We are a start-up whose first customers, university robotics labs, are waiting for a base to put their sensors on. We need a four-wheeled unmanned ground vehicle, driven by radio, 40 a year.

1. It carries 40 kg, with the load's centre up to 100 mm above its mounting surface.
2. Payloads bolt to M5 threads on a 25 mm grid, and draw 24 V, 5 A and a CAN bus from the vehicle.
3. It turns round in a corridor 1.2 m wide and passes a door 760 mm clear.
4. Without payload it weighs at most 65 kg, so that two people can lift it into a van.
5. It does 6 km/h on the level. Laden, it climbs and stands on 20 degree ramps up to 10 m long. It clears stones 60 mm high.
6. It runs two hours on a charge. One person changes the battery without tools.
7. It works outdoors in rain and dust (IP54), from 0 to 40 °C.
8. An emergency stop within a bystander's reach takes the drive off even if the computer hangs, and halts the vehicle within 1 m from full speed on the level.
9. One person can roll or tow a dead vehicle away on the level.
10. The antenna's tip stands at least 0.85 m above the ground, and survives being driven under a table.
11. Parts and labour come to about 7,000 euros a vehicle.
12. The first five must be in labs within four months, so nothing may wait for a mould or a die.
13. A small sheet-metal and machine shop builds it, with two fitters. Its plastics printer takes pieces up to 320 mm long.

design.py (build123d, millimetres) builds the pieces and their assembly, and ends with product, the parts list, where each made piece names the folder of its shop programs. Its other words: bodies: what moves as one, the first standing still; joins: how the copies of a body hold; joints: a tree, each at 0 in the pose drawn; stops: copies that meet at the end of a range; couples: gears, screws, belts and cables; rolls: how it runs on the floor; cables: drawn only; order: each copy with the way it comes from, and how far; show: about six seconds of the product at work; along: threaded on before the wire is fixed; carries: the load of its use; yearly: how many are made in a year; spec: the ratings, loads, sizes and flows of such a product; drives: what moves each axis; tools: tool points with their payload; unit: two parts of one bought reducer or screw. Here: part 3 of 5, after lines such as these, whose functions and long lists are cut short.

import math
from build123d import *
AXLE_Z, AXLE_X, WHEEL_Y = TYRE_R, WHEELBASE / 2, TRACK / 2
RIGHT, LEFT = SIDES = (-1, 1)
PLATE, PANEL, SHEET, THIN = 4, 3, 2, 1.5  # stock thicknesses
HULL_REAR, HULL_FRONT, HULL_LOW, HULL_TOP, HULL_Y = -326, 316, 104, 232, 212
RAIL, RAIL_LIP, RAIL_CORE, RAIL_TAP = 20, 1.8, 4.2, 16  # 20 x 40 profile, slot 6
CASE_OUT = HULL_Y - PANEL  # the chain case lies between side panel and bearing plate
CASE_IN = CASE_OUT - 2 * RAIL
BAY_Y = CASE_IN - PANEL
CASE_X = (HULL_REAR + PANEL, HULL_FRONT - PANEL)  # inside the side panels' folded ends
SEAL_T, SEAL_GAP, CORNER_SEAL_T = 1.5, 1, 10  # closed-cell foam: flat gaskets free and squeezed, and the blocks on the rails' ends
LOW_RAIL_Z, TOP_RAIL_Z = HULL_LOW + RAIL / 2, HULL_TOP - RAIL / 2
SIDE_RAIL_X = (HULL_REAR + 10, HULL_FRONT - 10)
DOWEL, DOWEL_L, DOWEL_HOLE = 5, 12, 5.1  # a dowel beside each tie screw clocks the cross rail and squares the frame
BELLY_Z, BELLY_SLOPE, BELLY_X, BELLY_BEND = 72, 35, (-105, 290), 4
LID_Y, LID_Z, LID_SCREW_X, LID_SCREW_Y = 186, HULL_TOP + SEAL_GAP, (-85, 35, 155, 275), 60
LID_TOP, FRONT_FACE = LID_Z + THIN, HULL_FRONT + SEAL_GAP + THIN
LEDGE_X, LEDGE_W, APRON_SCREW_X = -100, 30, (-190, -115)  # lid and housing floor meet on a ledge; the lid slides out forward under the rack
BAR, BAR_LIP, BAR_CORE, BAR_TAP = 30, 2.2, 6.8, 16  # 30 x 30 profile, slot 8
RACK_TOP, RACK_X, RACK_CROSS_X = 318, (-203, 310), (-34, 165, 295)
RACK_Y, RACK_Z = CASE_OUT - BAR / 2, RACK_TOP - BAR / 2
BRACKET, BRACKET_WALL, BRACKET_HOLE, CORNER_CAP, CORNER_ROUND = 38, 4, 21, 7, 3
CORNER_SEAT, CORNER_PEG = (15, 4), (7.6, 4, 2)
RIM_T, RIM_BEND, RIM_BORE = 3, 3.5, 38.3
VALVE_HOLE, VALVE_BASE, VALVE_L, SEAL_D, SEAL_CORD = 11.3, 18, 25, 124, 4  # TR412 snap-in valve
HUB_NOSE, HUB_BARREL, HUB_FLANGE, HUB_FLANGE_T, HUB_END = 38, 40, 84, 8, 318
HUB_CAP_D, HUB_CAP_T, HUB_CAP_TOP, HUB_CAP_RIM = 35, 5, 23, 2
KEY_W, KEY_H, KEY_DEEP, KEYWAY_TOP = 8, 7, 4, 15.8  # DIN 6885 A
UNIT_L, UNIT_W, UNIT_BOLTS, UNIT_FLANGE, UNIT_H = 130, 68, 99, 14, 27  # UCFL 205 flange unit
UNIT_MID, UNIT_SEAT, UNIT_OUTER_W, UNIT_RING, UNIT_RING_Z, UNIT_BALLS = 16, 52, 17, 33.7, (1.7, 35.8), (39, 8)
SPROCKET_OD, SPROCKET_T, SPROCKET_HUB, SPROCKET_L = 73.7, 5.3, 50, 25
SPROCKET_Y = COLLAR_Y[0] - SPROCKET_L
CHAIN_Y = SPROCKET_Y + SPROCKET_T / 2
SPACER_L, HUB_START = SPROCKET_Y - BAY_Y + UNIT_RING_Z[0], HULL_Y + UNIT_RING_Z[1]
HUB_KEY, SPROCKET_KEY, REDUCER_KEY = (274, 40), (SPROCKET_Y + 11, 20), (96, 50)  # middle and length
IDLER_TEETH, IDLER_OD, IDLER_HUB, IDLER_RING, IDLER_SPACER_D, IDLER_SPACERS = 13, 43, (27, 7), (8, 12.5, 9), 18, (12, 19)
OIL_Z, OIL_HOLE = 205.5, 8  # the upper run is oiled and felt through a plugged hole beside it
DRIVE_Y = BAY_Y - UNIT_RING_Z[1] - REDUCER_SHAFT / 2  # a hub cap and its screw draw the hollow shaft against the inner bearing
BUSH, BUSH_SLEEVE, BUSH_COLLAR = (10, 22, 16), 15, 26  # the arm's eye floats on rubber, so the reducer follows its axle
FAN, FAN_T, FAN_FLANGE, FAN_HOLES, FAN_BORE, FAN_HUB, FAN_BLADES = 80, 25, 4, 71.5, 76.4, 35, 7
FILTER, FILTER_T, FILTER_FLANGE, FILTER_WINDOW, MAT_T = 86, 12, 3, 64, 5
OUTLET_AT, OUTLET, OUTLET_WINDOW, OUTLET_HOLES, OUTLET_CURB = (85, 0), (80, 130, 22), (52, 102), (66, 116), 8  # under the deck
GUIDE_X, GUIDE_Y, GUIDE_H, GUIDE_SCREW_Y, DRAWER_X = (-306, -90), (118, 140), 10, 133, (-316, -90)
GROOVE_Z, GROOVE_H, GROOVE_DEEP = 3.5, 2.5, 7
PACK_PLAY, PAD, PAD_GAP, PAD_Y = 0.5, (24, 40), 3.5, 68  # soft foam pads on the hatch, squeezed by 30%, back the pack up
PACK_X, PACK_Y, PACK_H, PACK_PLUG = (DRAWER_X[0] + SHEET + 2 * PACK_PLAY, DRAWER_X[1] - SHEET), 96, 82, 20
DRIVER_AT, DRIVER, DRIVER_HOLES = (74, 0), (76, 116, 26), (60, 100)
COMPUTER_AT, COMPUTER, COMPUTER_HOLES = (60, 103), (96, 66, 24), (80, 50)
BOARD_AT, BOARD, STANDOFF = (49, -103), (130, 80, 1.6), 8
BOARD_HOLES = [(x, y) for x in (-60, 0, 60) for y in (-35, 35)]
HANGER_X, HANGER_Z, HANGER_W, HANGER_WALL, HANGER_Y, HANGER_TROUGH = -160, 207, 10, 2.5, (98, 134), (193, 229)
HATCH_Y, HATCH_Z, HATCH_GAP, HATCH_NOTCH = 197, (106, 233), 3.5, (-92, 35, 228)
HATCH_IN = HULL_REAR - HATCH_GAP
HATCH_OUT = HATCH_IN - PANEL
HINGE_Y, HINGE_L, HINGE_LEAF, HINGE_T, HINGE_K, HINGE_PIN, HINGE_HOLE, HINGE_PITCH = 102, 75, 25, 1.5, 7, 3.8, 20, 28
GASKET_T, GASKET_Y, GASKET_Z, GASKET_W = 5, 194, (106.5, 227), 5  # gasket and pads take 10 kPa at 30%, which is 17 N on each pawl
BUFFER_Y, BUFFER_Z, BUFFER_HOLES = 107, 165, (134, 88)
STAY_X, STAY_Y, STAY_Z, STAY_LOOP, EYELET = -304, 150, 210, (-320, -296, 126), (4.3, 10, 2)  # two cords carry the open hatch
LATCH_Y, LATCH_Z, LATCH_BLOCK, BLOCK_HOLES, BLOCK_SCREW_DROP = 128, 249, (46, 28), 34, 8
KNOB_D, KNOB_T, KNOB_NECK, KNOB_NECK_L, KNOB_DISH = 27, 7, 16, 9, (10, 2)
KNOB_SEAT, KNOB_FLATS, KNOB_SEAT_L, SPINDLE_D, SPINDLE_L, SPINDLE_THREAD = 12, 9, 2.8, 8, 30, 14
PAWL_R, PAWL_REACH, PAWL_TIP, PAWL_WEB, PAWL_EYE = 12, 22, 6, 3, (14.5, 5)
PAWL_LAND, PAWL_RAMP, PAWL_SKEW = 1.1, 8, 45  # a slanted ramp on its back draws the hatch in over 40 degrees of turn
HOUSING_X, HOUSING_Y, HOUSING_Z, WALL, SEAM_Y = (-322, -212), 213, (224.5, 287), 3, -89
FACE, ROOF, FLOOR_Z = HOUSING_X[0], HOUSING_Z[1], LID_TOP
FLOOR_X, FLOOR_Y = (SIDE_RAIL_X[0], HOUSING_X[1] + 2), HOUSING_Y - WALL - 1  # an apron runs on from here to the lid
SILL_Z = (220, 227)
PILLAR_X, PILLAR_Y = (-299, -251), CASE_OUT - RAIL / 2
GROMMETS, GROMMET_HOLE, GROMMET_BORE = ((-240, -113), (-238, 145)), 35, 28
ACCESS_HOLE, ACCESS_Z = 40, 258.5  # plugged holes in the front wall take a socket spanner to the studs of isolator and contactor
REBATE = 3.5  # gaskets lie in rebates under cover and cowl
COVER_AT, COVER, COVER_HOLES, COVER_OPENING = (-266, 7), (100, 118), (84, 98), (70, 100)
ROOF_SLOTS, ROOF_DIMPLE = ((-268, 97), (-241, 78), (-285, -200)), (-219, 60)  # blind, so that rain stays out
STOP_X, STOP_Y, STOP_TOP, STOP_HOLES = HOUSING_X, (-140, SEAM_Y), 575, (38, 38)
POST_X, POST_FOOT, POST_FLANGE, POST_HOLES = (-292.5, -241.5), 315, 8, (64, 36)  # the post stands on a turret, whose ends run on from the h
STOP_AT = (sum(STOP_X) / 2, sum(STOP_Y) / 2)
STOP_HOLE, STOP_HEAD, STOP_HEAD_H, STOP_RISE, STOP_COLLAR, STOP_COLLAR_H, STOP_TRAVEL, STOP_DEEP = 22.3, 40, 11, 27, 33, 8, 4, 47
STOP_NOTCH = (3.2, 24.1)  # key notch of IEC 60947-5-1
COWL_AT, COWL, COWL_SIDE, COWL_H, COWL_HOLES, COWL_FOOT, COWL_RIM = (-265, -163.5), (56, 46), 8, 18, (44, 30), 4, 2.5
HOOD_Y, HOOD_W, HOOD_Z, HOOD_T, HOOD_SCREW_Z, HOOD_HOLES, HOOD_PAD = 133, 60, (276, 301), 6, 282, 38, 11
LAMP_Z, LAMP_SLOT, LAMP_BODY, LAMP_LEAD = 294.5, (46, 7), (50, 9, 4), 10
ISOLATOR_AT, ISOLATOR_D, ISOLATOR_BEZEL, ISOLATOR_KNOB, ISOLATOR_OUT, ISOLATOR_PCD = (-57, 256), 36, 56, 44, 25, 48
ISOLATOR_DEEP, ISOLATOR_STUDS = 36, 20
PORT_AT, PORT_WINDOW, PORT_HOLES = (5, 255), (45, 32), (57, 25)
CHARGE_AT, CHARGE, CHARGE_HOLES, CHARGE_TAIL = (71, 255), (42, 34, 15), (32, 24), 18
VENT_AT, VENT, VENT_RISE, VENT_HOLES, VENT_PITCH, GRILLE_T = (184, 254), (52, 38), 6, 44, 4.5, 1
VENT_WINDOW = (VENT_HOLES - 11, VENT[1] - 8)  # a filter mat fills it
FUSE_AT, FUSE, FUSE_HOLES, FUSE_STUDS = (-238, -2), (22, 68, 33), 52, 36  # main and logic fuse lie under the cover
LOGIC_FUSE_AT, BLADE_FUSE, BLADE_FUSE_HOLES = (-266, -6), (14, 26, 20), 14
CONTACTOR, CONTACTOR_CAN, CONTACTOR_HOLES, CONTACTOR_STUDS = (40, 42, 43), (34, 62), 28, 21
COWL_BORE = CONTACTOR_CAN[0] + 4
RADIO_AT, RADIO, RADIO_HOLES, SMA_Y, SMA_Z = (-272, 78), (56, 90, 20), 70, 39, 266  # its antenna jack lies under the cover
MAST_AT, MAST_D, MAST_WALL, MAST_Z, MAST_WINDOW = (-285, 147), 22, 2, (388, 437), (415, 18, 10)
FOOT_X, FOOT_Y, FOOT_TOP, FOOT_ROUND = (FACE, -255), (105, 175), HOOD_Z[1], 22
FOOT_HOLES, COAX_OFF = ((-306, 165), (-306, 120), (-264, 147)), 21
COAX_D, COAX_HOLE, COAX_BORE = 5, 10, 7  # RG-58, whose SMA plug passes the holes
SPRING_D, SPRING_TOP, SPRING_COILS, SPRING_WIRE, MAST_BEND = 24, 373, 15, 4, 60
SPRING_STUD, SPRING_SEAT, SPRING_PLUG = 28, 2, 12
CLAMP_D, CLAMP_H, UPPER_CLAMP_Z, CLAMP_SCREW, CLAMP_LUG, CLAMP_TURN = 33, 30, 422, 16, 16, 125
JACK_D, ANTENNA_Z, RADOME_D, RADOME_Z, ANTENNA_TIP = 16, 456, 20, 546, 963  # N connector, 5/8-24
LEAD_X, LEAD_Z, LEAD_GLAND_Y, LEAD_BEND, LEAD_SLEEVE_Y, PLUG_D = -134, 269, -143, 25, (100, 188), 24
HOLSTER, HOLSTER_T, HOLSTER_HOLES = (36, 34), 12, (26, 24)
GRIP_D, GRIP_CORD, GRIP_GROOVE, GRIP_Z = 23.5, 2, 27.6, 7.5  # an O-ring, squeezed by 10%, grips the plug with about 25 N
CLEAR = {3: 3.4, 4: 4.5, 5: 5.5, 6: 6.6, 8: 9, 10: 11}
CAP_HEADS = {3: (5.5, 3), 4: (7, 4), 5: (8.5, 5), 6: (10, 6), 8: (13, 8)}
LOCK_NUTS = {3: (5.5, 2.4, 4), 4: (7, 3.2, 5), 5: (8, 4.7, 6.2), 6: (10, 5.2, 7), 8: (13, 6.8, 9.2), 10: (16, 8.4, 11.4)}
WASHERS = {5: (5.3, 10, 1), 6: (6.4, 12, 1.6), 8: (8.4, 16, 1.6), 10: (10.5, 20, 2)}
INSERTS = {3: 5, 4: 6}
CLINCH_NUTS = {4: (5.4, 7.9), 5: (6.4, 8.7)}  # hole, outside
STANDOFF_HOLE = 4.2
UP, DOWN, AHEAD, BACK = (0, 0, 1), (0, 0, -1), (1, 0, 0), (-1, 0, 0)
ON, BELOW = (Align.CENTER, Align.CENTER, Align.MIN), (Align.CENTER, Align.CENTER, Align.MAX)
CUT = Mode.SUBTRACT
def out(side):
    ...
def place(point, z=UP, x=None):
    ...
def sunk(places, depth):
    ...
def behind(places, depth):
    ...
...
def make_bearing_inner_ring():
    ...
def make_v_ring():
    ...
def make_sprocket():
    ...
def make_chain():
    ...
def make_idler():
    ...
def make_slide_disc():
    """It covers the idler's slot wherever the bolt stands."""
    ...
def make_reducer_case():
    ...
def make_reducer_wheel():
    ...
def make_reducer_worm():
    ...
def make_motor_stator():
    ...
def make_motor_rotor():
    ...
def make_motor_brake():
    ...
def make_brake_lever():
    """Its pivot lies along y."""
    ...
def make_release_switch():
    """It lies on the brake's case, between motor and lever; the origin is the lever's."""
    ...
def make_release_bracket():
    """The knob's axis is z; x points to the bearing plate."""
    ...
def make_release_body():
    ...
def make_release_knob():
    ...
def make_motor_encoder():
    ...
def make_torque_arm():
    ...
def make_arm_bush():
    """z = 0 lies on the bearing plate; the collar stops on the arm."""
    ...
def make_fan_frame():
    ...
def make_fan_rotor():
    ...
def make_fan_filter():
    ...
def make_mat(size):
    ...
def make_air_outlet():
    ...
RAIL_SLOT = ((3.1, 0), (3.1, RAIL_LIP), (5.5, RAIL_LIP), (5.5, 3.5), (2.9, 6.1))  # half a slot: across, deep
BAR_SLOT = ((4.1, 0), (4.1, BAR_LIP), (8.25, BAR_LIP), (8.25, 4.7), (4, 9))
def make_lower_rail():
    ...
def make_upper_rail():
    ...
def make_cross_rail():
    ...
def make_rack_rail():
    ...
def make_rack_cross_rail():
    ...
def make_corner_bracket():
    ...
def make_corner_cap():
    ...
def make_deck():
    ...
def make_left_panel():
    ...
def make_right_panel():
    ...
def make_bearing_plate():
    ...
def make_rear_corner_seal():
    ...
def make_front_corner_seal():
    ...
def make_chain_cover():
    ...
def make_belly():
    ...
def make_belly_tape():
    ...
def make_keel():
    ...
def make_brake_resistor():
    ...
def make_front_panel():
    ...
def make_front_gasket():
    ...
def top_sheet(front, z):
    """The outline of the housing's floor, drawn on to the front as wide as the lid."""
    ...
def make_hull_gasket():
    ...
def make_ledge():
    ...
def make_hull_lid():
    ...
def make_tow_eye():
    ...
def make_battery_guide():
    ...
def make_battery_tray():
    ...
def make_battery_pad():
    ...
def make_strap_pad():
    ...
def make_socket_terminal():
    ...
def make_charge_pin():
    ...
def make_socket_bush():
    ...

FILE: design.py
def make_cable_hanger():
    """A trough for the cables beside the battery; z = 0 lies on the bearing plate, y points up."""
    (far, near), (low, top), wide = [y - BAY_Y for y in HANGER_Y], [z - HANGER_Z for z in HANGER_TROUGH], span(0, HANGER_W)
    with BuildPart() as hanger:
        block(wide, wide, (near - HANGER_WALL, 0))
        block(wide, (low, 0), (near - HANGER_WALL, near))
        block(wide, (low, low + HANGER_WALL), (far, near))
        block(wide, (low, top), (far, far + HANGER_WALL))
        fillet(hanger.edges().filter_by(Axis.X).filter_by_position(Axis.Z, far, near), 1)
        holes([Pos(0, 0, 0)], 5, INSERTS[4] + 3)
    return hanger.part


def underside(points):
    return [place((x, y, 0), DOWN) for x, y in points]


def make_motor_driver():
    length, width, high = DRIVER
    with BuildPart() as driver:
        flat((length, width), high, 3)
        with Locations((0, 0, high)):
            with GridLocations(0, 8, 1, 13):
                Box(length, 5, 10, align=BELOW, mode=CUT)  # fins
        block((-length / 2 - 9, -length / 2), span(0, width - 6), (4, 20))
        for y in (-40, -21.5, 0, 21.5, 40):  # grooves part its keyed plugs: encoder, phases and a battery pole on each side; the control plug is on top
            block((-length / 2 - 9, -length / 2 - 2), span(y, 1.2), (4, 20), CUT)
        block((length / 2, length / 2 + 9), span(0, 24), (4, 20))  # plug of the brake resistor
        holes(underside(corners((0, 0), DRIVER_HOLES)), 4, 8)
    return driver.part


def make_computer():
    length, width, high = COMPUTER
    with BuildPart() as computer:
        flat((length, width), high, 5)
        with Locations((0, 0, high)):
            with GridLocations(0, 6, 1, 9):
                Box(length - 16, 3, 4, align=BELOW, mode=CUT)
        for y in (-20, 0, 20):  # Ethernet twice, and supply with serial line
            block((-length / 2, -length / 2 + 3), span(y, 14), (6, 17), CUT)
        holes(underside(corners((0, 0), COMPUTER_HOLES)), 4, 8)
    return computer.part


def make_control_board():
    with BuildPart() as board:
        with BuildSketch():
            Rectangle(*BOARD[:2])
            with Locations(*BOARD_HOLES):
                Circle(1.6, mode=CUT)
        extrude(amount=BOARD[2])
    return board.part

# ==== Hatch and latches
def make_hatch():
    (low, top), (near, far, notch) = HATCH_Z, HATCH_NOTCH
    with BuildPart() as hatch:
        with BuildSketch(Plane.YZ.offset(HATCH_OUT)) as outline:
            Polygon((-HATCH_Y, low), (HATCH_Y, low), (HATCH_Y, top), (far, top), (far, notch), (near, notch), (near, top), (-HATCH_Y, top), align=None)
            fillet(outline.vertices(), 2)
        extrude(amount=PANEL, dir=AHEAD)
        holes(sunk(HATCH_LEAF_SCREWS, HINGE_T), CLINCH_NUTS[5][0], PANEL)
        holes(HATCH_EYELETS, 4, PANEL)  # flush studs
        holes(sunk(within(BUFFERS, BUFFER_SCREWS), PANEL), CLEAR[3], PANEL)
    return hatch.part


def make_hatch_gasket():
    high = GASKET_Z[1] - GASKET_Z[0]
    with BuildPart() as gasket:
        with BuildSketch():
            RectangleRounded(2 * GASKET_Y, high, 4)
            RectangleRounded(2 * (GASKET_Y - GASKET_W), high - 2 * GASKET_W, 2, mode=CUT)
        extrude(amount=GASKET_T)
    return gasket.part


def make_battery_buffer():
    across, high = BUFFER_HOLES
    with BuildPart() as buffer:
        with BuildSketch():
            RectangleRounded(across + 12, high - 14, 3)
            with GridLocations(across, 0, 2, 1):
                SlotOverall(high + 11, 11, rotation=90)
            with Locations((-across / 5, 0)):
                RectangleRounded(across / 2 - 6, high - 26, 8, mode=CUT)  # it clears release knob and thumb screw
        extrude(amount=PANEL)
        flat(PAD, PACK_X[0] - PAD_GAP - HATCH_IN, 3, Plane((BUFFER_Y - PAD_Y, 0, 0)))  # its pad keeps the battery in its socket
        with Locations(*BUFFER_SCREWS):
            CounterSinkHole(CLEAR[3] / 2, 3.4, counter_sink_angle=90)
    return buffer.part


def hinge_leaf(moving):
    """The pin lies along z. The fixed leaf runs along x under the hull, the moving one up the hatch, along -y."""
    knuckle, back = HINGE_L / 5, HINGE_K / 2
    turn = Rot(0, 0, -90) * Rot(180, 0, 0) if moving else Rot(0, 0, 0)
    with BuildPart() as leaf:
        with Locations(turn):
            block((back + 0.2, HINGE_LEAF), (-back, HINGE_T - back), span(0, HINGE_L))
            for k in range(moving, 5, 2):
                z, wide = (k - 2) * knuckle, knuckle - 0.3 * moving
                block((0, back + 0.2), (-back, HINGE_T - back), span(z, wide))
                bosses([Pos(0, 0, z + wide / 2)], HINGE_K, wide)
            holes([place((HINGE_HOLE, HINGE_T - back, k * HINGE_PITCH), out(LEFT)) for k in (-1, 0, 1)], CLEAR[5], HINGE_T)
        if moving:
            Cylinder(HINGE_PIN / 2 + 0.04, HINGE_L, mode=CUT)
        else:
            Cylinder(HINGE_PIN / 2, HINGE_L)
    return leaf.part


def make_fixed_leaf():
    return hinge_leaf(0)


def make_moving_leaf():
    return hinge_leaf(1)


def knob_section():
    """(r, z) from the spindle's tip to the head's face; z = 0 bears on the pawl."""
    spindle, seat, neck, head, top = SPINDLE_D / 2, KNOB_SEAT / 2, KNOB_NECK / 2, KNOB_D / 2, KNOB_NECK_L + KNOB_T
    return [(spindle - 0.8, -SPINDLE_L), (spindle, 0.8 - SPINDLE_L), (spindle, -KNOB_SEAT_L), (seat, -KNOB_SEAT_L), (seat, 0), (neck, 0), (neck, KNOB_NECK_L - 2),
            (neck + 2, KNOB_NECK_L), (head - 1, KNOB_NECK_L), (head, KNOB_NECK_L + 1), (head, top - 2), (head - 2, top)]


def make_latch_knob():
    with BuildPart() as knob:
        revolve(turned((0, -SPINDLE_L), *knob_section(), (0, KNOB_NECK_L + KNOB_T)), Axis.Z)
        holes([Pos(0, 0, KNOB_NECK_L + KNOB_T)], *KNOB_DISH)
        for side in SIDES:
            block(span(0, KNOB_SEAT), (side * KNOB_FLATS / 2, side * KNOB_SEAT), (-KNOB_SEAT_L, 0), CUT)
    return knob.part


def teardrop(x, r, tip_r):
    """From a circle at x to a smaller one at the pawl's reach."""
    lean = math.asin((r - tip_r) / (PAWL_REACH - x))
    root, tip = (x + r * math.sin(lean), r * math.cos(lean)), (PAWL_REACH + tip_r * math.sin(lean), tip_r * math.cos(lean))
    with BuildSketch() as shape:
        with BuildLine():
            ThreePointArc(root, (x - r, 0), (root[0], -root[1]))
            Line((root[0], -root[1]), (tip[0], -tip[1]))
            ThreePointArc((tip[0], -tip[1]), (PAWL_REACH + tip_r, 0), tip)
            Line(tip, root)
        make_face()
    return shape.sketch


def pawl_outline():
    with BuildSketch() as double_d:
        Circle(KNOB_SEAT / 2 + 0.1)
        Rectangle(2 * KNOB_SEAT, KNOB_FLATS + 0.2, mode=Mode.INTERSECT)
    with BuildSketch() as outline:
        add(teardrop(0, PAWL_R, PAWL_TIP))
        add(double_d.sketch, mode=CUT)
        add(teardrop(*PAWL_EYE, PAWL_TIP - PAWL_WEB), mode=CUT)
    return outline.sketch


def pawl_edge():
    """The ramp's thin edge touches the tip on the side that leads as the latch shuts; x points away from the metal."""
    return Pos(PAWL_REACH, 0, -PAWL_LAND) * Rot(0, 0, -PAWL_SKEW) * Pos(PAWL_TIP, 0)


def make_latch_pawl():
    with BuildPart() as pawl:
        extrude(pawl_outline(), PANEL, DOWN)
        split(bisect_by=Plane(pawl_edge() * Rot(0, -PAWL_RAMP, 0)), keep=Keep.TOP)
    return pawl.part


def make_latch_block():
    with BuildPart() as stand:
        flat(LATCH_BLOCK[::-1], BLOCK_T, 4)
        Hole(SPINDLE_D / 2 + 0.2)
        with Locations(*sunk(BLOCK_INSERTS, -BLOCK_T)):
            CounterBoreHole(CLEAR[3] / 2, 3.1, CAP_HEADS[3][1] + 0.3)
    return stand.part


# ==== Rear housing
def housing_half(side):
    """The shell from the seam to one side, with sill, pillars, floor bosses, an access hole and the inserts of latch block and lamp hood."""
    seam, (rear, front), own = SEAM_Y, HOUSING_X, side == LEFT
    with BuildPart() as shell:
        block(HOUSING_X, (seam, side * HOUSING_Y), HOUSING_Z)
        fillet([e for e in shell.edges() if e.center().Z > HOUSING_Z[0] + 1 and abs(e.center().Y - seam) > 1], 1.5)
        block((rear + WALL, front), (seam, side * (HOUSING_Y - WALL)), (HOUSING_Z[0], FLOOR_Z), CUT)
        block((front - WALL, front), (seam, side * (HOUSING_Y - WALL)), (FLOOR_Z, FLOOR_Z + SEAL_GAP), CUT)  # the front wall stands on foam tape
        block((rear + WALL, front - WALL), (seam + side * WALL, side * (HOUSING_Y - WALL)), (FLOOR_Z, ROOF - WALL), CUT)
        for inset, mode in ((0, CUT),) if own else ((0.2, Mode.ADD), (2, CUT)):  # the right half's spigot enters the left, and cables pass through it
            block((rear + 12 + inset, front - 10 - inset), span(seam, 2 * WALL), (FLOOR_Z, ROOF - 7 - inset), mode)
        block((HULL_REAR, rear + 1), (seam, side * HATCH_Y), (HOUSING_Z[0], SILL_Z[1]))
        block((HULL_REAR, rear + WALL), (seam, side * (BAY_Y - 0.5)), SILL_Z)
        block((rear + WALL, SIDE_RAIL_X[0] - 0.3), (side * (CASE_IN + 0.3), side * (HOUSING_Y - WALL)), (HOUSING_Z[0], FLOOR_Z))  # it shuts the upper rail's end, over the corner seal
        holes([LATCHES[own]], SPINDLE_D + 0.4, LATCH_GRIP)
        holes([ACCESS_PLUGS[own]], ACCESS_HOLE, WALL)
        for x in PILLAR_X:
            block(span(x, 14), (side * (PILLAR_Y - 7), side * (HOUSING_Y - WALL)), (FLOOR_Z, ROOF - WALL))
        with Locations(*[(x, side * PILLAR_Y, ROOF) for x in PILLAR_X]):
            CounterBoreHole(CLEAR[5] / 2, 5, CAP_HEADS[5][1])
        feet = [p for p in sunk(FLOOR_SCREWS, THIN) if (p.position.Y > SEAM_Y) == own]
        for foot in feet:
            x = foot.position.X
            block((x, rear + WALL if x < sum(HOUSING_X) / 2 else front - WALL), span(foot.position.Y, 8), (FLOOR_Z, FLOOR_Z + INSERTS[4] + 2))
        insert_seats(feet, 4)
        insert_seats(sunk(within([HOODS[own]], HOOD_SCREWS), HOOD_T - CAP_HEADS[3][1]) + within([LATCH_BLOCKS[own]], BLOCK_INSERTS), 3)
        with BuildSketch(Plane.XY.offset(ROOF)):
            with Locations(*[at for at in ROOF_SLOTS if (at[1] > SEAM_Y) == own]):
                SlotOverall(16, 6)
        extrude(amount=-WALL / 2, mode=CUT)
    return shell.part


def make_stop_housing():
    top = POST_FOOT - SEAL_GAP
    with BuildPart() as housing:
        add(housing_half(RIGHT))
        block(STOP_X, STOP_Y, (ROOF - 1.5, top))
        block((FACE, FACE + HOOD_PAD), (-HOOD_Y - HOOD_W / 2, STOP_Y[0]), (ROOF - 1.5, HOOD_Z[1]))  # backs the lamp hood
        block((STOP_X[0] + WALL, STOP_X[1] - WALL), (STOP_Y[0] + WALL, STOP_Y[1] - WALL), (ROOF - WALL, top), CUT)
        for x, y in corners(STOP_AT, POST_HOLES):
            block((x, min(STOP_X, key=lambda wall: abs(wall - x))), (y, min(STOP_Y, key=lambda wall: abs(wall - y))), (top - INSERTS[4] - 2, top))
        insert_seats(sunk(POST_SCREWS, POST_FLANGE + SEAL_GAP), 4)
        insert_seats(sunk(COWL_SCREWS, COWL_FOOT), 3)
        holes([Pos(*COWL_AT, ROOF)], COWL_BORE, WALL)
        holes([Pos(*COWL_AT, ROOF)], COWL_BORE + 2 * REBATE, SEAL_GAP)
        holes([on_face(LAMP_LEAD - HOOD_Y, LAMP_Z)], 4.5, WALL)
    return housing.part


def make_stop_post():
    top = STOP_TOP - PANEL - SEAL_GAP
    with BuildPart() as post:
        block(STOP_X, STOP_Y, (POST_FOOT, POST_FOOT + POST_FLANGE))
        block(POST_X, STOP_Y, (POST_FOOT, top))
        block((POST_X[0] + WALL, POST_X[1] - WALL), (STOP_Y[0] + WALL, STOP_Y[1] - WALL), (POST_FOOT, top), CUT)  # way of the button's leads
        for x, y in corners(STOP_AT, STOP_HOLES):
            block((x, min(POST_X, key=lambda wall: abs(wall - x))), (y, min(STOP_Y, key=lambda wall: abs(wall - y))), (top - INSERTS[3] - 2, top))
        insert_seats(sunk(STOP_SCREWS, PANEL + SEAL_GAP), 3)
        holes(POST_SCREWS, CLEAR[4], POST_FLANGE)
    return post.part


def make_radio_housing():
    with BuildPart() as housing:
        add(housing_half(LEFT))
        flat(VENT, VENT_RISE, 3, Plane(on_face(*VENT_AT)))
        block((FACE - VENT_RISE, FACE + WALL), span(VENT_AT[0], VENT_WINDOW[0]), span(VENT_AT[1], VENT_WINDOW[1]), CUT)
        holes(sunk(VENT_SCREWS, GRILLE_T), 4, INSERTS[3] + 2)
        block((FACE, FACE + WALL), span(PORT_AT[0], PORT_WINDOW[0]), span(PORT_AT[1], PORT_WINDOW[1]), CUT)
        holes(PORT_SCREWS, CLEAR[3], WALL)
        insert_seats(sunk(within([ISOLATOR], ISOLATOR_SCREWS), 2), 3)
        holes([ISOLATOR], ISOLATOR_D + 0.5, WALL)
        holes([on_face(*CHARGE_AT)], CHARGE_TAIL + 1, WALL)
        insert_seats(sunk(within([on_face(*CHARGE_AT)], CHARGE_SCREWS), CHARGE[2] - CAP_HEADS[3][1]), 3)
        with BuildSketch(Plane.XY.offset(ROOF)):
            with Locations(COVER_AT):
                RectangleRounded(*COVER_OPENING, 6)
            with Locations(MAST_AT):
                Circle(12)  # the spring's nut
            with Locations((MAST_AT[0], MAST_AT[1] - COAX_OFF), (FACE + 14, HOOD_Y + LAMP_LEAD)):
                Circle(COAX_HOLE / 2)
        extrude(amount=-WALL, mode=CUT)
        holes([Pos(*ROOF_DIMPLE, ROOF)], 4, WALL / 2)
        insert_seats(sunk(COVER_SCREWS, SHEET) + [Pos(x, y, ROOF) for x, y in FOOT_HOLES], 4)
        with BuildSketch(Plane((*COVER_AT, ROOF))):
            RectangleRounded(*[size + 2 * REBATE for size in COVER_OPENING], 6)
        extrude(amount=-SEAL_GAP, mode=CUT)
    return housing.part


def make_housing_floor():
    with BuildPart() as floor:
        extrude(top_sheet(LEDGE_X - 0.25, LID_Z), amount=THIN)
        holes(FLOOR_SCREWS + GEAR_SCREWS + LEDGE_SCREWS[:2], CLEAR[4], THIN)
        holes(PILLAR_FEET + APRON_SCREWS, CLEAR[5], THIN)
        holes([Pos(x, y, FLOOR_Z) for x, y in GROMMETS], GROMMET_HOLE, THIN)
        holes([Pos(LEAD_X, LEAD_GLAND_Y, FLOOR_Z)], 20.5, THIN)  # M20 gland
    return floor.part


def make_housing_tape():
    with BuildPart() as tape:
        block((HOUSING_X[1] - WALL, HOUSING_X[1]), (-FLOOR_Y, FLOOR_Y), (FLOOR_Z, FLOOR_Z + SEAL_T))
    return tape.part


def make_cover_gasket():
    with BuildPart() as gasket:
        frame([size + 2 * REBATE for size in COVER_OPENING], COVER_OPENING, SEAL_T, 6)
    return gasket.part


def make_cowl_gasket():
    return make_ring(COWL_BORE, COWL_BORE + 2 * REBATE, SEAL_T)


def make_stop_gasket():
    length, width = POST_X[1] - POST_X[0], STOP_Y[1] - STOP_Y[0]
    with BuildPart() as gasket:
        frame((length, width), [apart - 5 for apart in STOP_HOLES], SEAL_T, 1)  # the button's nut passes
        holes([Pos(x, y, SEAL_T) for x, y in corners((0, 0), STOP_HOLES)], CLEAR[3], SEAL_T)
    return gasket.part


def make_post_gasket():
    length, width = STOP_X[1] - STOP_X[0], STOP_Y[1] - STOP_Y[0]
    with BuildPart() as gasket:
        frame((length, width), (POST_HOLES[0] - 12, width - 2 * WALL), SEAL_T, 1)
        holes([Pos(x, y, SEAL_T) for x, y in corners((0, 0), POST_HOLES)], CLEAR[4], SEAL_T)
    return gasket.part


def make_housing_cover():
    with BuildPart() as cover:
        with BuildSketch():
            RectangleRounded(*COVER, 6)
            with GridLocations(*COVER_HOLES, 2, 2):
                Circle(CLEAR[4] / 2, mode=CUT)
        extrude(amount=SHEET)
    return cover.part


def make_stop_plate():
    with BuildPart() as plate:
        with BuildSketch():
            RectangleRounded(POST_X[1] - POST_X[0], STOP_Y[1] - STOP_Y[0], 1)
            Circle(STOP_HOLE / 2, mode=CUT)
            Rectangle(STOP_NOTCH[1] - STOP_HOLE / 2, STOP_NOTCH[0], align=(Align.MIN, Align.CENTER), mode=CUT)
            with GridLocations(*STOP_HOLES, 2, 2):
                Circle(CLEAR[3] / 2, mode=CUT)
        extrude(amount=-PANEL)
    return plate.part


def arch(half, side, high):
    with BuildSketch(Plane.XZ) as section:
        with BuildLine():
            Polyline((-half, side), (-half, 0), (half, 0), (half, side))
            ThreePointArc((half, side), (0, high), (-half, side))
        make_face()
    return section.sketch


def make_contactor_cowl():
    seats = [Pos(x, y, COWL_FOOT) for x, y in corners((0, 0), COWL_HOLES)]
    with BuildPart() as cowl:
        extrude(arch(COWL[0] / 2, COWL_SIDE, COWL_H), amount=COWL[1] / 2, both=True)
        fillet(cowl.edges().filter_by(GeomType.CIRCLE), 1.5)
        for side in SIDES:  # each end is sunk inside a rim
            extrude(Pos(0, side * COWL[1] / 2, COWL_RIM) * arch(COWL[0] / 2 - COWL_RIM - 1, COWL_SIDE - 1.5 * COWL_RIM, COWL_H - 2 * COWL_RIM), amount=1, both=True, mode=CUT)
        Cylinder(COWL_BORE / 2, CONTACTOR_CAN[1] + FLOOR_Z - ROOF + 1, align=ON, mode=CUT)
        holes(sunk(seats, -COWL_H), 7, COWL_H)
        holes(seats, CLEAR[3], COWL_FOOT)
    return cowl.part


def make_lamp_hood():
    with BuildPart() as hood:
        block(span(0, HOOD_W), (HOOD_Z[0] - LAMP_Z, HOOD_Z[1] - LAMP_Z), (0, HOOD_T))
        chamfer(hood.edges().group_by(Axis.Z)[-1], 0.8)
        Box(LAMP_BODY[0] + 0.4, LAMP_BODY[1] + 0.4, LAMP_BODY[2], align=ON, mode=CUT)
        Box(*LAMP_SLOT, HOOD_T, align=ON, mode=CUT)
        with Locations(*sunk(HOOD_SCREWS, -CAP_HEADS[3][1])):
            CounterBoreHole(CLEAR[3] / 2, 3.2, CAP_HEADS[3][1])
    return hood.part


def make_tail_lamp():
    with BuildPart() as lamp:
        Box(*LAMP_BODY, align=ON)
    return lamp.part


def make_vent_grille():
    with BuildPart() as grille:
        with BuildSketch():
            RectangleRounded(*VENT, 3)
            with GridLocations(VENT_PITCH, VENT_PITCH, 8, 7):
                Circle(1.5, mode=CUT)
            with GridLocations(VENT_HOLES, 0, 2, 1):
                Circle(CLEAR[3] / 2, mode=CUT)
        extrude(amount=GRILLE_T)
    return grille.part


def make_stop_body():
    with BuildPart() as body:
        Cylinder(STOP_COLLAR / 2, STOP_COLLAR_H, align=ON)
        fillet(body.edges().group_by(Axis.Z)[-1], 1.2)
        Cylinder(11, 13, align=BELOW)
        block((0, STOP_NOTCH[1] - STOP_HOLE / 2 - 0.2), span(0, STOP_NOTCH[0] - 0.2), (0, 0.5 - PANEL))  # key
        holes([Pos(0, 0, STOP_COLLAR_H)], 24.3, STOP_TRAVEL + 2)
    return body.part


def make_stop_head():
    with BuildPart() as head:
        bosses([Pos(0, 0, STOP_RISE)], STOP_HEAD, STOP_HEAD_H)
        fillet(head.edges().group_by(Axis.Z)[-1], 5)
        fillet(head.edges().group_by(Axis.Z)[0], 3)
    return head.part


def make_stop_stem():
    with BuildPart() as stem:
        bosses([Pos(0, 0, STOP_RISE - STOP_HEAD_H)], 24, STOP_RISE - STOP_HEAD_H - STOP_COLLAR_H + 2)
    return stem.part


def make_ring_nut(thread, outside, high):
    with BuildPart() as nut:
        Cylinder(outside / 2, high, align=ON)
        with PolarLocations(outside / 2 + 0.4, 12):
            Cylinder(1.5, high, align=ON, mode=CUT)
        Hole(thread / 2)
    return nut.part


def make_stop_contacts():
    with BuildPart() as contacts:
        flat((29.5, 29.5), -6, 2, Plane.XY.offset(-13))
        for side in SIDES:
            block(span(0, 38), span(side * 5, 9.7), (-19, -STOP_DEEP))
    return contacts.part


def make_isolator():
    bezel, r = ISOLATOR_BEZEL / 2, ISOLATOR_D / 2
    with BuildPart() as body:
        revolve(turned((0, -ISOLATOR_DEEP), (r - 1, -ISOLATOR_DEEP), (r, -12), (r, 0), (bezel, 0), (bezel, 4), (bezel - 1, 4), (bezel - 1, 2), (6, 2), (6, -5), (8, -5), (8, -8), (0, -8)), Axis.Z)
        bosses([Pos(x, 0, -ISOLATOR_DEEP) for x in span(0, ISOLATOR_STUDS)], 8, 14)  # M8 studs
        holes(ISOLATOR_SCREWS, CLEAR[3], 2)
    return body.part


def make_isolator_knob():
    with BuildPart() as knob:
        bosses([Pos(0, 0, ISOLATOR_OUT)], ISOLATOR_KNOB, ISOLATOR_OUT - 5)
        chamfer(knob.edges().group_by(Axis.Z)[-1], 3)
        with PolarLocations(ISOLATOR_PCD / 2, 6, 30):
            Cylinder(4, ISOLATOR_OUT, align=ON, mode=CUT)  # flutes
        with Locations((0, 0, ISOLATOR_OUT)):
            with PolarLocations(10, 3, 90):
                Box(14, 3, 3, mode=CUT)
        revolve(turned((0, 5), (18, 5), (18, 2.1), (5.95, 2.1), (5.95, -5.1), (7.9, -5.1), (7.9, -7.9), (0, -7.9)), Axis.Z)  # neck and captive stem
    return knob.part


def make_data_port():
    with BuildPart() as port:
        Box(PORT_HOLES[0] + 8, PORT_WINDOW[1] + 4, 5, align=BELOW)
        Box(PORT_WINDOW[0] + 4, PORT_WINDOW[1] + 4, 21, align=BELOW)
        Box(*PORT_WINDOW, 9, align=BELOW, mode=CUT)
        block(span(-10, 12), span(0, 9), (0, -18), CUT)  # RJ45
        holes([Pos(x, y, 0) for x, y in corners((0, 0), PORT_HOLES)], 3, 5)
    return port.part


def make_charge_socket():
    with BuildPart() as socket:
        flat(CHARGE[:2], CHARGE[2], 4)
        fillet(socket.edges().group_by(Axis.Z)[-1], 1)
        Cylinder(CHARGE_TAIL / 2, 18, align=BELOW)
        block(span(0, 18), span(0, 16), (5, CHARGE[2]), CUT)
        with Locations(*sunk(CHARGE_SCREWS, -CAP_HEADS[3][1])):
            CounterBoreHole(CLEAR[3] / 2, 3, CAP_HEADS[3][1])
    return socket.part


def make_charge_contacts():
    with BuildPart() as contacts:
        block(span(0, 18), span(0, 16), (5, CHARGE[2] - 0.5))
        for side in SIDES:
            block(span(side * 4.3, 5), span(0, 9), (8, CHARGE[2]), CUT)
    return contacts.part


def make_fuse_holder():
    with BuildPart() as holder:
        flat(FUSE[:2], FUSE[2], 3)
        block(span(0, 12), span(0, 18), (FUSE[2], FUSE[2] + 8))  # the MIDI fuse
        bosses([Pos(0, y, FUSE[2] + 10) for y in span(0, FUSE_STUDS)], 5, 10)
        holes(underside(FUSE_FEET), 4, 8)
    return holder.part


def make_blade_fuse():
    with BuildPart() as holder:
        flat(BLADE_FUSE[:2], BLADE_FUSE[2], 2)
        block(span(0, 5.1), span(0, 19.1), (BLADE_FUSE[2], BLADE_FUSE[2] + 12))  # ATO blade fuse
        holes(underside(BLADE_FUSE_FEET), 4, 8)
    return holder.part


def make_contactor():
    with BuildPart() as contactor:
        flat(CONTACTOR[:2], CONTACTOR[2], 3)
        Cylinder(CONTACTOR_CAN[0] / 2, CONTACTOR_CAN[1], align=ON)
        bosses([place((CONTACTOR[0] / 2 + 12, 0, z), AHEAD) for z in span(ACCESS_Z - FLOOR_Z, CONTACTOR_STUDS)], 8, 12)  # M8 studs
        holes(underside(CONTACTOR_FEET), 4, 8)
    return contactor.part


def make_radio():
    with BuildPart() as radio:
        flat(RADIO[:2], RADIO[2], 3)
        x, y, z = MAST_AT[0] - RADIO_AT[0], SMA_Y - RADIO_AT[1], SMA_Z - FLOOR_Z
        bosses([Pos(x, y, z + 4)], 8, z + 4 - RADIO[2])
        bosses([place((x, y + 10, z), out(LEFT))], 6.35, 10)  # angled SMA jack
        holes(underside(RADIO_FEET), 4, 8)
    return radio.part


# ==== Mast
def make_antenna_foot():
    with BuildPart() as foot:
        block(FOOT_X, FOOT_Y, (ROOF, FOOT_TOP))
        fillet(foot.edges().filter_by(Axis.Z).group_by(Axis.X)[-1], FOOT_ROUND)
        fillet([e for e in foot.edges().group_by(Axis.Z)[-1] if e.center().X > FACE + 1], 2)
        holes([Pos(*MAST_AT, FOOT_TOP)], 10.5, FOOT_TOP - ROOF)
        holes([COAX_ENTRY], COAX_HOLE, FOOT_TOP - ROOF)
        with Locations(*sunk(FOOT_SCREWS, -CAP_HEADS[4][1])):
            CounterBoreHole(CLEAR[4] / 2, 4, CAP_HEADS[4][1])
        block((FACE + WALL, FACE + 19), span(HOOD_Y + LAMP_LEAD, 8), (ROOF, FOOT_TOP - WALL), CUT)  # way of the lamp's lead
        holes([on_face(HOOD_Y + LAMP_LEAD, LAMP_Z)], 4.5, WALL)
    return foot.part


def make_coax_bush():
    lip, bore, neck = COAX_D / 2, COAX_BORE / 2, COAX_HOLE / 2 + 0.2  # as moulded: the hole squeezes its neck
    with BuildPart() as bush:  # the cable slides through it, and only a thin lip wipes it
        revolve(turned((lip, 1.5), (neck + 1.2, 1.5), (neck + 1.2, 0), (neck, 0), (neck, -7), (neck - 0.7, -8), (bore, -8), (bore, 1), (lip, 1)), Axis.Z)
    return bush.part


def make_spring_stud():
    r, plug = SPRING_D / 2, SPRING_D / 2 - SPRING_WIRE
    with BuildPart() as stud:
        revolve(turned(*shank(10, SPRING_STUD), (r, 0), (r, SPRING_SEAT), (plug, SPRING_SEAT), (plug, SPRING_PLUG), (0, SPRING_PLUG)), Axis.Z)
    return stud.part


def make_antenna_spring():
    rise = SPRING_TOP - FOOT_TOP - 2 * SPRING_SEAT - SPRING_WIRE
    with BuildPart() as spring:
        with BuildLine() as coil:
            Helix(rise / SPRING_COILS, rise, (SPRING_D - SPRING_WIRE) / 2, center=(0, 0, SPRING_SEAT + SPRING_WIRE / 2))
        with BuildSketch(Plane(coil.line @ 0, z_dir=coil.line % 0)):
            Circle(SPRING_WIRE / 2)
        sweep(is_frenet=True)
    return spring.part


def make_spring_ferrule():
    r, plug, top = SPRING_D / 2, SPRING_D / 2 - SPRING_WIRE, MAST_Z[0] - SPRING_TOP - 1
    with BuildPart() as ferrule:
        revolve(turned((0, -SPRING_PLUG), (plug, -SPRING_PLUG), (plug, -SPRING_SEAT), (r, -SPRING_SEAT), (r, 0), (MAST_D / 2, 0), (MAST_D / 2, top - 1), (MAST_D / 2 - 1, top), (0, top)), Axis.Z)
    return ferrule.part


def mast_clamp(upper_bore):
    with BuildPart() as clamp:
        with BuildSketch() as outline:
            RegularPolygon(CLAMP_D / 2, 8, major_radius=False, rotation=22.5)
            with Locations((CLAMP_SCREW - 2, 0)):
                Rectangle(14, CLAMP_LUG)
            fillet(outline.vertices(), 1.5)
        extrude(amount=CLAMP_H)
        holes([Pos(0, 0, CLAMP_H / 2)], MAST_D, CLAMP_H / 2)
        holes([Pos(0, 0, CLAMP_H)], upper_bore, CLAMP_H / 2)
        block((0, CLAMP_D), span(0, 1.5), (0, CLAMP_H), CUT)
        holes(sunk([CLAMP_BOLT], -CLAMP_LUG), 6.4, CLAMP_LUG)
        holes([CLAMP_BOLT], CLEAR[3], CLAMP_LUG / 2)
        holes(behind([CLAMP_BOLT], CLAMP_LUG + 2), 4, CLAMP_LUG / 2 + 2 + CAP_HEADS[3][1])
    return clamp.part


def make_lower_clamp():
    return mast_clamp(MAST_D)


def make_upper_clamp():
    return mast_clamp(JACK_D)


def make_mast_tube():
    z, length, width = MAST_WINDOW
    with BuildPart() as tube:
        Cylinder(MAST_D / 2, MAST_Z[1] - MAST_Z[0], align=ON)
        Hole(MAST_D / 2 - MAST_WALL)
        with BuildSketch(Plane.XZ):  # the coaxial cable leaves here
            with Locations((0, z - MAST_Z[0])):
                SlotOverall(length, width, rotation=90)
        extrude(amount=MAST_D, mode=CUT)
    return tube.part


def make_antenna_jack():
    half = CLAMP_H / 2
    with BuildPart() as jack:
        revolve(turned((0, -half - 3), (4, -half - 3), (4, -half), (JACK_D / 2, -half), (JACK_D / 2, 0), (10, 0), (10, 4), (JACK_D / 2, 4), (JACK_D / 2, 14), (0, 14)), Axis.Z)
    return jack.part


def make_antenna_base():
    high = RADOME_Z - ANTENNA_Z
    with BuildPart() as base:
        revolve(turned((JACK_D / 2, 0), (10, 0), (10, 19), (8.5, 21), (8.5, 45), (10, 45), (10, high - 25), (12, high - 24), (12, high - 6), (11.4, high - 5), (12, high - 4),
                       (12, high), (RADOME_D / 2, high), (RADOME_D / 2, high - 20), (0, high - 20), (0, 11), (JACK_D / 2, 11)), Axis.Z)
        hexagon(21, 46, 18)
    return base.part


def make_antenna_radome():
    with BuildPart() as radome:
        bosses([Pos(0, 0, ANTENNA_TIP - 2 - RADOME_Z)], RADOME_D, ANTENNA_TIP - 2 - RADOME_Z + 20)
        Hole(RADOME_D / 2 - 1.5)
    return radome.part


def make_antenna_cap():
    with BuildPart() as cap:
        Cylinder(RADOME_D / 2 + 1.5, 19, align=BELOW)
        fillet(cap.edges().group_by(Axis.Z)[-1], 1.5)
        holes([Pos(0, 0, -2)], RADOME_D, 17)
    return cap.part


# ==== Payload lead, along z from the left side panel
def make_plug_holster():
    with BuildPart() as holster:
        flat(HOLSTER, HOLSTER_T, 4)
        holes([Pos(0, 0, HOLSTER_T)], PLUG_D + 0.3, HOLSTER_T - 2)
        holes([Pos(0, 0, HOLSTER_T)], PLUG_D + 1.4, HOLSTER_T - GRIP_Z)  # lead-in
        holes([Pos(0, 0, GRIP_Z + 0.7 * GRIP_CORD)], GRIP_GROOVE, 1.4 * GRIP_CORD)
        holes(sunk(HOLSTER_SCREWS, PANEL), 5, INSERTS[4] + 3)
    return holster.part


def make_lead_plug():
    end = CASE_OUT - LEAD_SLEEVE_Y[1]
    with BuildPart() as plug:
        revolve(turned((0, 2), (PLUG_D / 2 - 1, 2), (PLUG_D / 2, 4), (PLUG_D / 2, HOLSTER_T), (14, HOLSTER_T), (14, end - 2), (12, end), (0, end)), Axis.Z)
    return plug.part


def make_lead_sleeve():
    start, end = CASE_OUT - LEAD_SLEEVE_Y[1], CASE_OUT - LEAD_SLEEVE_Y[0]
    with BuildPart() as sleeve:
        bosses([Pos(0, 0, end)], PLUG_D - 1, end - start)
        with Locations(*[(0, 0, start + z) for z in (24, 52, 60, 68)]):
            Torus(PLUG_D / 2, 1.8, mode=CUT)  # it bends at these waists
    return sleeve.part

def make_lead_conduit():
    start, bend, drop = CASE_OUT - LEAD_SLEEVE_Y[0], CASE_OUT - LEAD_GLAND_Y - LEAD_BEND, LEAD_Z - LID_TOP
    coupling, ribbed = CASE_OUT - 4, CASE_OUT + 50
    ribs = [point for z in range(ribbed + 8, bend - 6, 6) for point in ((15, z), (18, z + 1), (18, z + 3), (15, z + 4))]
    gland = place((0, -drop, bend + LEAD_BEND), out(LEFT))
    with BuildPart() as conduit:  # cable, in-line coupling, ribbed boot, elbow and gland
        revolve(turned((0, start), (9, start), (9, coupling - 22), (13, coupling - 8), (13, coupling), (19, coupling + 2), (19, coupling + 8), (17.5, coupling + 9), (17.5, ribbed - 14),
                       (14, ribbed - 12), (14, ribbed - 4), (19, ribbed - 3), (19, ribbed + 4), (15, ribbed + 5), *ribs, (15, bend), (0, bend)), Axis.Z)
        with BuildSketch(Plane.XY.offset(bend)):
            Circle(12)
        revolve(axis=Axis((0, -LEAD_BEND, bend), AHEAD), revolution_arc=90)
        bosses(sunk([gland], LEAD_BEND - drop), 28, drop - LEAD_BEND)
        bosses([gland], 20, 10)  # M20 x 1.5
    return conduit.part


# ==== Assembly
def slot_nuts(screws, clamped, lip=RAIL_LIP):
    return sunk(screws, clamped + lip)


CROSS_SLOT_NUTS = (slot_nuts(BELLY_SCREWS, PANEL) + slot_nuts(FRONT_SCREWS + LID_FRONT_SCREWS, THIN + SEAL_GAP) + slot_nuts(TOW_SCREWS, PANEL + PLATE) + slot_nuts(FIXED_LEAF_SCREWS, HINGE_T)
                   + slot_nuts(SOCKET_PLATE_SCREWS, PLATE) + slot_nuts(within(GUIDES, GUIDE_SCREWS), GUIDE_H) + slot_nuts(DRAWER_SCREWS, SHEET + GROOVE_Z))
SIDE_SLOT_NUTS = sorted(slot_nuts(LID_SCREWS + APRON_SCREWS + PILLAR_FEET, THIN + SEAL_GAP), key=lambda p: p.position.Y)
RACK_SLOT_NUTS = slot_nuts(EAR_SCREWS, PANEL, BAR_LIP) + slot_nuts(within([DECK], DECK_SCREWS), PLATE, BAR_LIP) + slot_nuts(within(BRACKETS, BRACKET_SCREWS[:1]), BRACKET_WALL, BAR_LIP)
WASHER_T, WAVE_GAP = WASHERS[8][2], 0.8

if __name__ == "__main__":
    tyre, inner_rim, outer_rim, rim_seal, valve, hub, hub_cap = make_tyre(), make_inner_rim(), make_outer_rim(), make_o_ring(SEAL_D, SEAL_CORD), make_valve(), make_hub(), make_hub_cap()
    rear_axle, front_axle, spacer, sprocket, chain, idler, slide_disc = make_rear_axle(), make_front_axle(), make_axle_spacer(), make_sprocket(), make_chain(), make_idler(), make_slide_disc()
    housing, outer_ring, inner_ring, v_ring = make_bearing_housing(), make_bearing_outer_ring(), make_bearing_inner_ring(), make_v_ring()
    case, worm_wheel, worm, arm = make_reducer_case(), make_reducer_wheel(), make_reducer_worm(), make_torque_arm()
    bush, lever, release_bracket, release_body, release_knob, thin_nut = make_arm_bush(), make_brake_lever(), make_release_bracket(), make_release_body(), make_release_knob(), make_thin_nut()
    idler_ring, idler_spacers, carriage_bolt = make_ring(*IDLER_RING), [make_ring(8.4, IDLER_SPACER_D, length) for length in IDLER_SPACERS], make_carriage_bolt()
    rear_seal, front_seal, belly_tape, oil_plug, access_plug = make_rear_corner_seal(), make_front_corner_seal(), make_belly_tape(), make_blanking_plug(OIL_HOLE, 1.5), make_blanking_plug(ACCESS_HOLE, 2.5)
    seal_band, release_switch, post, thumb_screw, strap_pad, socket_bush = make_seal_band(), make_release_switch(), make_resistor_post(), make_thumb_screw(), make_strap_pad(), make_socket_bush()
    dowel, latch_block, blade_fuse, charge_pin = make_dowel(), make_latch_block(), make_blade_fuse(), make_charge_pin()
    stator, rotor, brake, encoder = make_motor_stator(), make_motor_rotor(), make_motor_brake(), make_motor_encoder()
    lower_rail, upper_rail, cross_rail, bearing_plate = make_lower_rail(), make_upper_rail(), make_cross_rail(), make_bearing_plate()
    rack_rail, rack_cross_rail, bracket, corner_cap = make_rack_rail(), make_rack_cross_rail(), make_corner_bracket(), make_corner_cap()
    guide, mount, grommet, buffer, hood, lamp = make_battery_guide(), make_rubber_mount(), make_grommet(), make_battery_buffer(), make_lamp_hood(), make_tail_lamp()
    fixed_leaf, moving_leaf, knob, pawl, terminal = make_fixed_leaf(), make_moving_leaf(), make_latch_knob(), make_latch_pawl(), make_socket_terminal()
    hanger, chain_cover, pad, eyelet = make_cable_hanger(), make_chain_cover(), make_battery_pad(), make_ring(*EYELET)
    stud = {size[0]: make_clinch_stud(*size) for size in ((4, 10), (5, 12), (10, 30))}
    small_slot_nut, large_slot_nut = make_hammer_nut(5, 10, 5.8, 3.1, 1, 1.3, RAIL_SLOT[-1][1] - RAIL_LIP), make_hammer_nut(6, 16, 7.8, 4.2, 1.8, 1.6, BAR_SLOT[-1][1] - BAR_LIP)
    standoff, set_screw = make_ring(3, STANDOFF_HOLE, STANDOFF), make_set_screw(6, 8)
    sunk_screw = {size[0]: make_countersunk_screw(*size) for size in ((3, 12), (4, 10))}
    key = {length: make_key(length) for _, length in (HUB_KEY, SPROCKET_KEY, REDUCER_KEY)}
    cap = {size: make_cap_screw(*size) for size in ((3, 8), (3, 12), (3, 16), (4, 16), (5, 55), (6, 12), (6, 16), (8, 25))}
    button = {size: make_button_screw(*size) for size in ((3, 6), (3, 8), (4, 6), (4, 8), (4, 10), (4, 16), (5, 8), (5, 12), (5, 55), (5, 60), (6, 12), (8, 16))}
    captive = {length: with_washer(make_button_screw(5, length), 5) for length in (8, 10, 16)}
    bolt = {size: make_hex_bolt(*size) for size in ((6, 12), (8, 16), (8, 20), (10, 25), (10, 40))}
    nut = {d: make_lock_nut(d) for d in LOCK_NUTS}
    ear_screw, rim_bolt, rim_nut = with_washer(bolt[6, 12], 6), with_washer(bolt[8, 20], 8), with_washer(nut[8], 8)
    washer = {d: make_ring(*WASHERS[d]) for d in (8, 10)}
    clinch_nut = {d: make_clinch_nut(d) for d in CLINCH_NUTS}
    insert = {d: make_insert(d) for d in INSERTS}
    wave_washer, wall = make_ring(*WASHERS[8][:2], 0.5), HULL_Y - BAY_Y

    assembly = Compound(children=[
        *[Pos(0, side * (BAY_Y + PANEL / 2), 0) * bearing_plate for side in SIDES],  # Bearing plate
        *[p * Pos(0, 0, LOW_RAIL_Z) * lower_rail for p in SIDE_RAILS],  # Lower rail
        *[p * Pos(0, 0, TOP_RAIL_Z) * upper_rail for p in SIDE_RAILS],  # Upper rail
        *[p * cross_rail for p in CROSS_RAILS],  # Cross rail
        *[p * dowel for p in sunk(within(CROSS_RAILS, CROSS_RAIL_DOWELS), DOWEL_L - PANEL)],  # Dowel
        Location() * make_right_panel(),  # Right panel-1
        Location() * make_left_panel(),  # Left panel-1
        *[p * Pos(CASE_X[0], 0, 0) * rear_seal for p in SIDE_RAILS],  # Rear corner seal
        *[p * Pos(CASE_X[1] - CORNER_SEAL_T, 0, 0) * front_seal for p in SIDE_RAILS],  # Front corner seal
        *[p * stud[4] for p in plate_studs(SMALL_STUDS)],  # Plate stud
        *[p * button[5, 60] for p in TIE_SCREWS],  # Tie screw
        *[p * button[5, 55] for p in CASE_BOLTS],  # Case bolt
        *[p * nut[5] for p in behind(CASE_BOLTS, wall)],  # Case nut
        *[p * small_slot_nut for p in CROSS_SLOT_NUTS],  # Cross slot nut
        *[p * small_slot_nut for p in SIDE_SLOT_NUTS],  # Side slot nut
        Location() * make_belly(),  # Belly-1
        *[Pos(0, side * (BAY_Y + PANEL / 2), 0) * belly_tape for side in SIDES],  # Belly tape
        Pos(0, 0, BELLY_Z) * make_keel(),  # Keel-1
        *[p * stud[5] for p in KEEL_STUDS],  # Keel stud
        *[p * nut[5] for p in sunk(KEEL_STUDS[:2], -PANEL - SHEET)],  # Keel nut
        *[p * post for p in DUMP_POSTS],  # Resistor post
        DUMP_AT * make_brake_resistor(),  # Brake resistor-1
        *[DUMP_AT * p * button[5, 8] for p in DUMP_SCREWS],  # Resistor screw
        Location() * make_front_panel(),  # Front panel-1
        FILTER_AT * Pos(0, 0, -THIN - SEAL_T) * make_front_gasket(),  # Front gasket-1
        Location() * make_hull_gasket(),  # Hull gasket-1
        Location() * make_ledge(),  # Ledge-1
        *[p * button[4, 6] for p in LEDGE_SCREWS],  # Ledge screw
        Location() * make_hull_lid(),  # Hull lid-1
        Location() * make_tow_eye(),  # Tow eye-1
        *[p * button[5, 8] for p in BELLY_SCREWS],  # Belly screw
        *[p * captive[8] for p in FRONT_SCREWS],  # Front screw
        *[p * captive[8] for p in LID_SCREWS + LID_FRONT_SCREWS],  # Lid screw
        *[p * captive[8] for p in APRON_SCREWS],  # Apron screw
        *[p * button[5, 12] for p in TOW_SCREWS],  # Tow screw

        FAN_AT * make_fan_frame(),  # Fan frame-1
        FAN_AT * make_fan_rotor(),  # Fan rotor-1
        FILTER_AT * make_fan_filter(),  # Fan filter-1
        FILTER_AT * make_mat((FILTER_WINDOW, FILTER_WINDOW)),  # Fan mat-1
        *[FILTER_AT * p * button[4, 16] for p in FAN_SCREWS],  # Fan screw
        *[FILTER_AT * p * nut[4] for p in behind(FAN_SCREWS, FILTER_FLANGE + THIN + FAN_FLANGE)],  # Fan nut
        Pos(*OUTLET_AT, LID_TOP) * make_air_outlet(),  # Air outlet-1
        Pos(*OUTLET_AT, LID_TOP) * make_mat(OUTLET_WINDOW),  # Outlet mat-1
        *[p * button[4, 8] for p in OUTLET_SCREWS],  # Outlet screw

        *[p * housing for p in UNITS],  # Bearing housing
        *[p * outer_ring for p in UNITS],  # Bearing outer ring
        *[p * inner_ring for p in UNITS],  # Bearing inner ring
        *[p * stud[10] for p in sunk(within(UNITS, UNIT_HOLES), UNIT_FLANGE + PANEL)],  # Bearing stud
        *[p * nut[10] for p in within(UNITS, UNIT_HOLES)],  # Bearing nut
        *[p * v_ring for p in sunk(OUTER_UNITS, -UNIT_MID - UNIT_OUTER_W / 2)],  # V-ring
        *[p * rear_axle for p in REAR_AXLES],  # Rear axle
        *[p * front_axle for p in FRONT_AXLES],  # Front axle
        *[p * Pos(0, 0, SPROCKET_Y - SPACER_L) * spacer for p in AXLES],  # Axle spacer
        *[p * Pos(0, 0, SPROCKET_Y) * sprocket for p in AXLES],  # Sprocket
        *[p * key_place(SPROCKET_KEY[0]) * key[SPROCKET_KEY[1]] for p in AXLES],  # Sprocket key
        *[p * key_place(SPROCKET_Y + SPROCKET_L / 2) * Pos(0, 0, KEY_H + 8) * set_screw for p in AXLES],  # Sprocket screw
        *[Pos(0, side * CHAIN_Y, AXLE_Z) * Rot(90, 0, 0) * chain for side in SIDES],  # Chain
        *[p * idler for p in IDLER_WHEELS],  # Idler
        *[p * idler_ring for p in sunk(IDLERS, -IDLER_SPACERS[0])],  # Idler ring
        *[p * idler_spacers[0] for p in IDLERS],  # Inner spacer
        *[p * idler_spacers[1] for p in sunk(IDLERS, IDLER_SPACERS[1] - 2 * RAIL)],  # Outer spacer
        *[p * slide_disc for p in behind(IDLERS, PANEL) + sunk(IDLERS, CASE_IN - HULL_Y)],  # Slide disc
        *[p * carriage_bolt for p in behind(IDLERS, 2 * PANEL)],  # Idler bolt
        *[p * nut[8] for p in sunk(IDLERS, CASE_IN - HULL_Y - PANEL)],  # Idler nut
        *[p * oil_plug for p in OIL_PLUGS],  # Oil plug
        *[p * chain_cover for p in CHAIN_COVERS],  # Chain cover
        *[p * nut[4] for p in within(CHAIN_COVERS, CHAIN_COVER_NUTS)],  # Chain cover nut

        *[p * case for p in REDUCERS],  # Reducer case
        *[p * Pos(0, 0, DRIVE_Y) * worm_wheel for p in FRONT_AXLES],  # Reducer wheel
        *[p * worm for p in MOTORS],  # Reducer worm
        *[p * key_place(REDUCER_KEY[0]) * key[REDUCER_KEY[1]] for p in FRONT_AXLES],  # Reducer key
        *[p * bolt[10, 40] for p in sunk(AXLE_ENDS, -HUB_CAP_T)],  # Reducer screw
        *[p * stator for p in MOTORS],  # Motor stator
        *[p * rotor for p in MOTORS],  # Motor rotor
        *[p * brake for p in MOTOR_TAILS],  # Motor brake
        *[p * lever for p in LEVERS],  # Brake lever
        *[p * release_switch for p in LEVERS],  # Release switch
        *[p * encoder for p in MOTOR_TAILS],  # Motor encoder
        *[p * cap[6, 16] for p in within(MOTORS, MOTOR_SCREWS)],  # Motor screw
        *[p * arm for p in ARMS],  # Torque arm
        *[p * bolt[8, 16] for p in within(ARMS, ARM_BOLTS)],  # Arm bolt
        *[p * bush for p in BUSHES],  # Arm bush
        *[p * stud[10] for p in sunk(BUSHES, PANEL)],  # Arm stud
        *[p * nut[10] for p in sunk(BUSHES, -BUSH[2])],  # Arm nut
        *[p * release_bracket for p in RELEASES],  # Release bracket
        *[p * nut[4] for p in within(RELEASES, RELEASE_NUTS)],  # Bracket nut
        *[p * release_body for p in RELEASES],  # Release body
        *[p * release_knob for p in RELEASES],  # Release knob
        *[p * thin_nut for p in behind(RELEASES, SHEET)],  # Release nut

        *[p * hub for p in sunk(RIMS, RIM_T)],  # Hub
        *[p * key_place(HUB_KEY[0]) * key[HUB_KEY[1]] for p in AXLES],  # Hub key
        *[p * hub_cap for p in sunk(AXLES, -HUB_END) + AXLE_ENDS],  # Hub cap
        *[p * Pos(0, 0, HUB_END + HUB_CAP_T) * bolt[10, 25] for p in AXLES],  # Hub screw
        *[p * cap[8, 25] for p in behind(within(RIMS, STUD_HOLES), 2 * RIM_T + HUB_FLANGE_T)],  # Wheel stud
        *[p * nut[8] for p in within(RIMS, STUD_HOLES)],  # Wheel nut
        *[p * tyre for p in RIMS],  # Tyre
        *[p * inner_rim for p in behind(RIMS, 0)],  # Inner rim
        *[p * outer_rim for p in RIMS],  # Outer rim
        *[p * rim_seal for p in RIMS],  # Rim seal
        *[p * seal_band for p in RIMS],  # Seal band
        *[p * VALVE * valve for p in RIMS],  # Valve
        *[p * rim_bolt for p in behind(within(RIMS, RIM_BOLTS), 2 * RIM_T)],  # Rim bolt
        *[p * rim_nut for p in within(RIMS, RIM_BOLTS)],  # Rim nut

        *[Pos(RACK_X[1], side * RACK_Y, RACK_Z) * rack_rail for side in SIDES],  # Rack rail
        *[place((x, 0, RACK_Z), UP, out(LEFT)) * rack_cross_rail for x in RACK_CROSS_X],  # Rack cross rail
        *[p * bracket for p in BRACKETS],  # Corner bracket
        *[p * button[6, 12] for p in within(BRACKETS, BRACKET_SCREWS)],  # Bracket screw
        *[p * large_slot_nut for p in RACK_SLOT_NUTS],  # Rack slot nut
        *[p * large_slot_nut for p in slot_nuts(within(BRACKETS, BRACKET_SCREWS[1:]), BRACKET_WALL, BAR_LIP)],  # Bracket slot nut
        *[p * ear_screw for p in EAR_SCREWS],  # Ear screw
        *[p * corner_cap for p in CORNER_CAPS],  # Corner cap
        *[p * button[8, 16] for p in sunk(CORNER_CAPS, CORNER_SEAT[1] - CORNER_CAP)],  # Corner screw
        DECK * make_deck(),  # Deck-1
        *[DECK * p * cap[6, 12] for p in DECK_SCREWS],  # Deck screw

        *[p * guide for p in GUIDES],  # Battery guide
        *[p * captive[16] for p in within(GUIDES, GUIDE_SCREWS)],  # Guide screw
        Location() * make_battery_tray(),  # Battery tray-1
        *[p * thumb_screw for p in DRAWER_SCREWS],  # Drawer screw
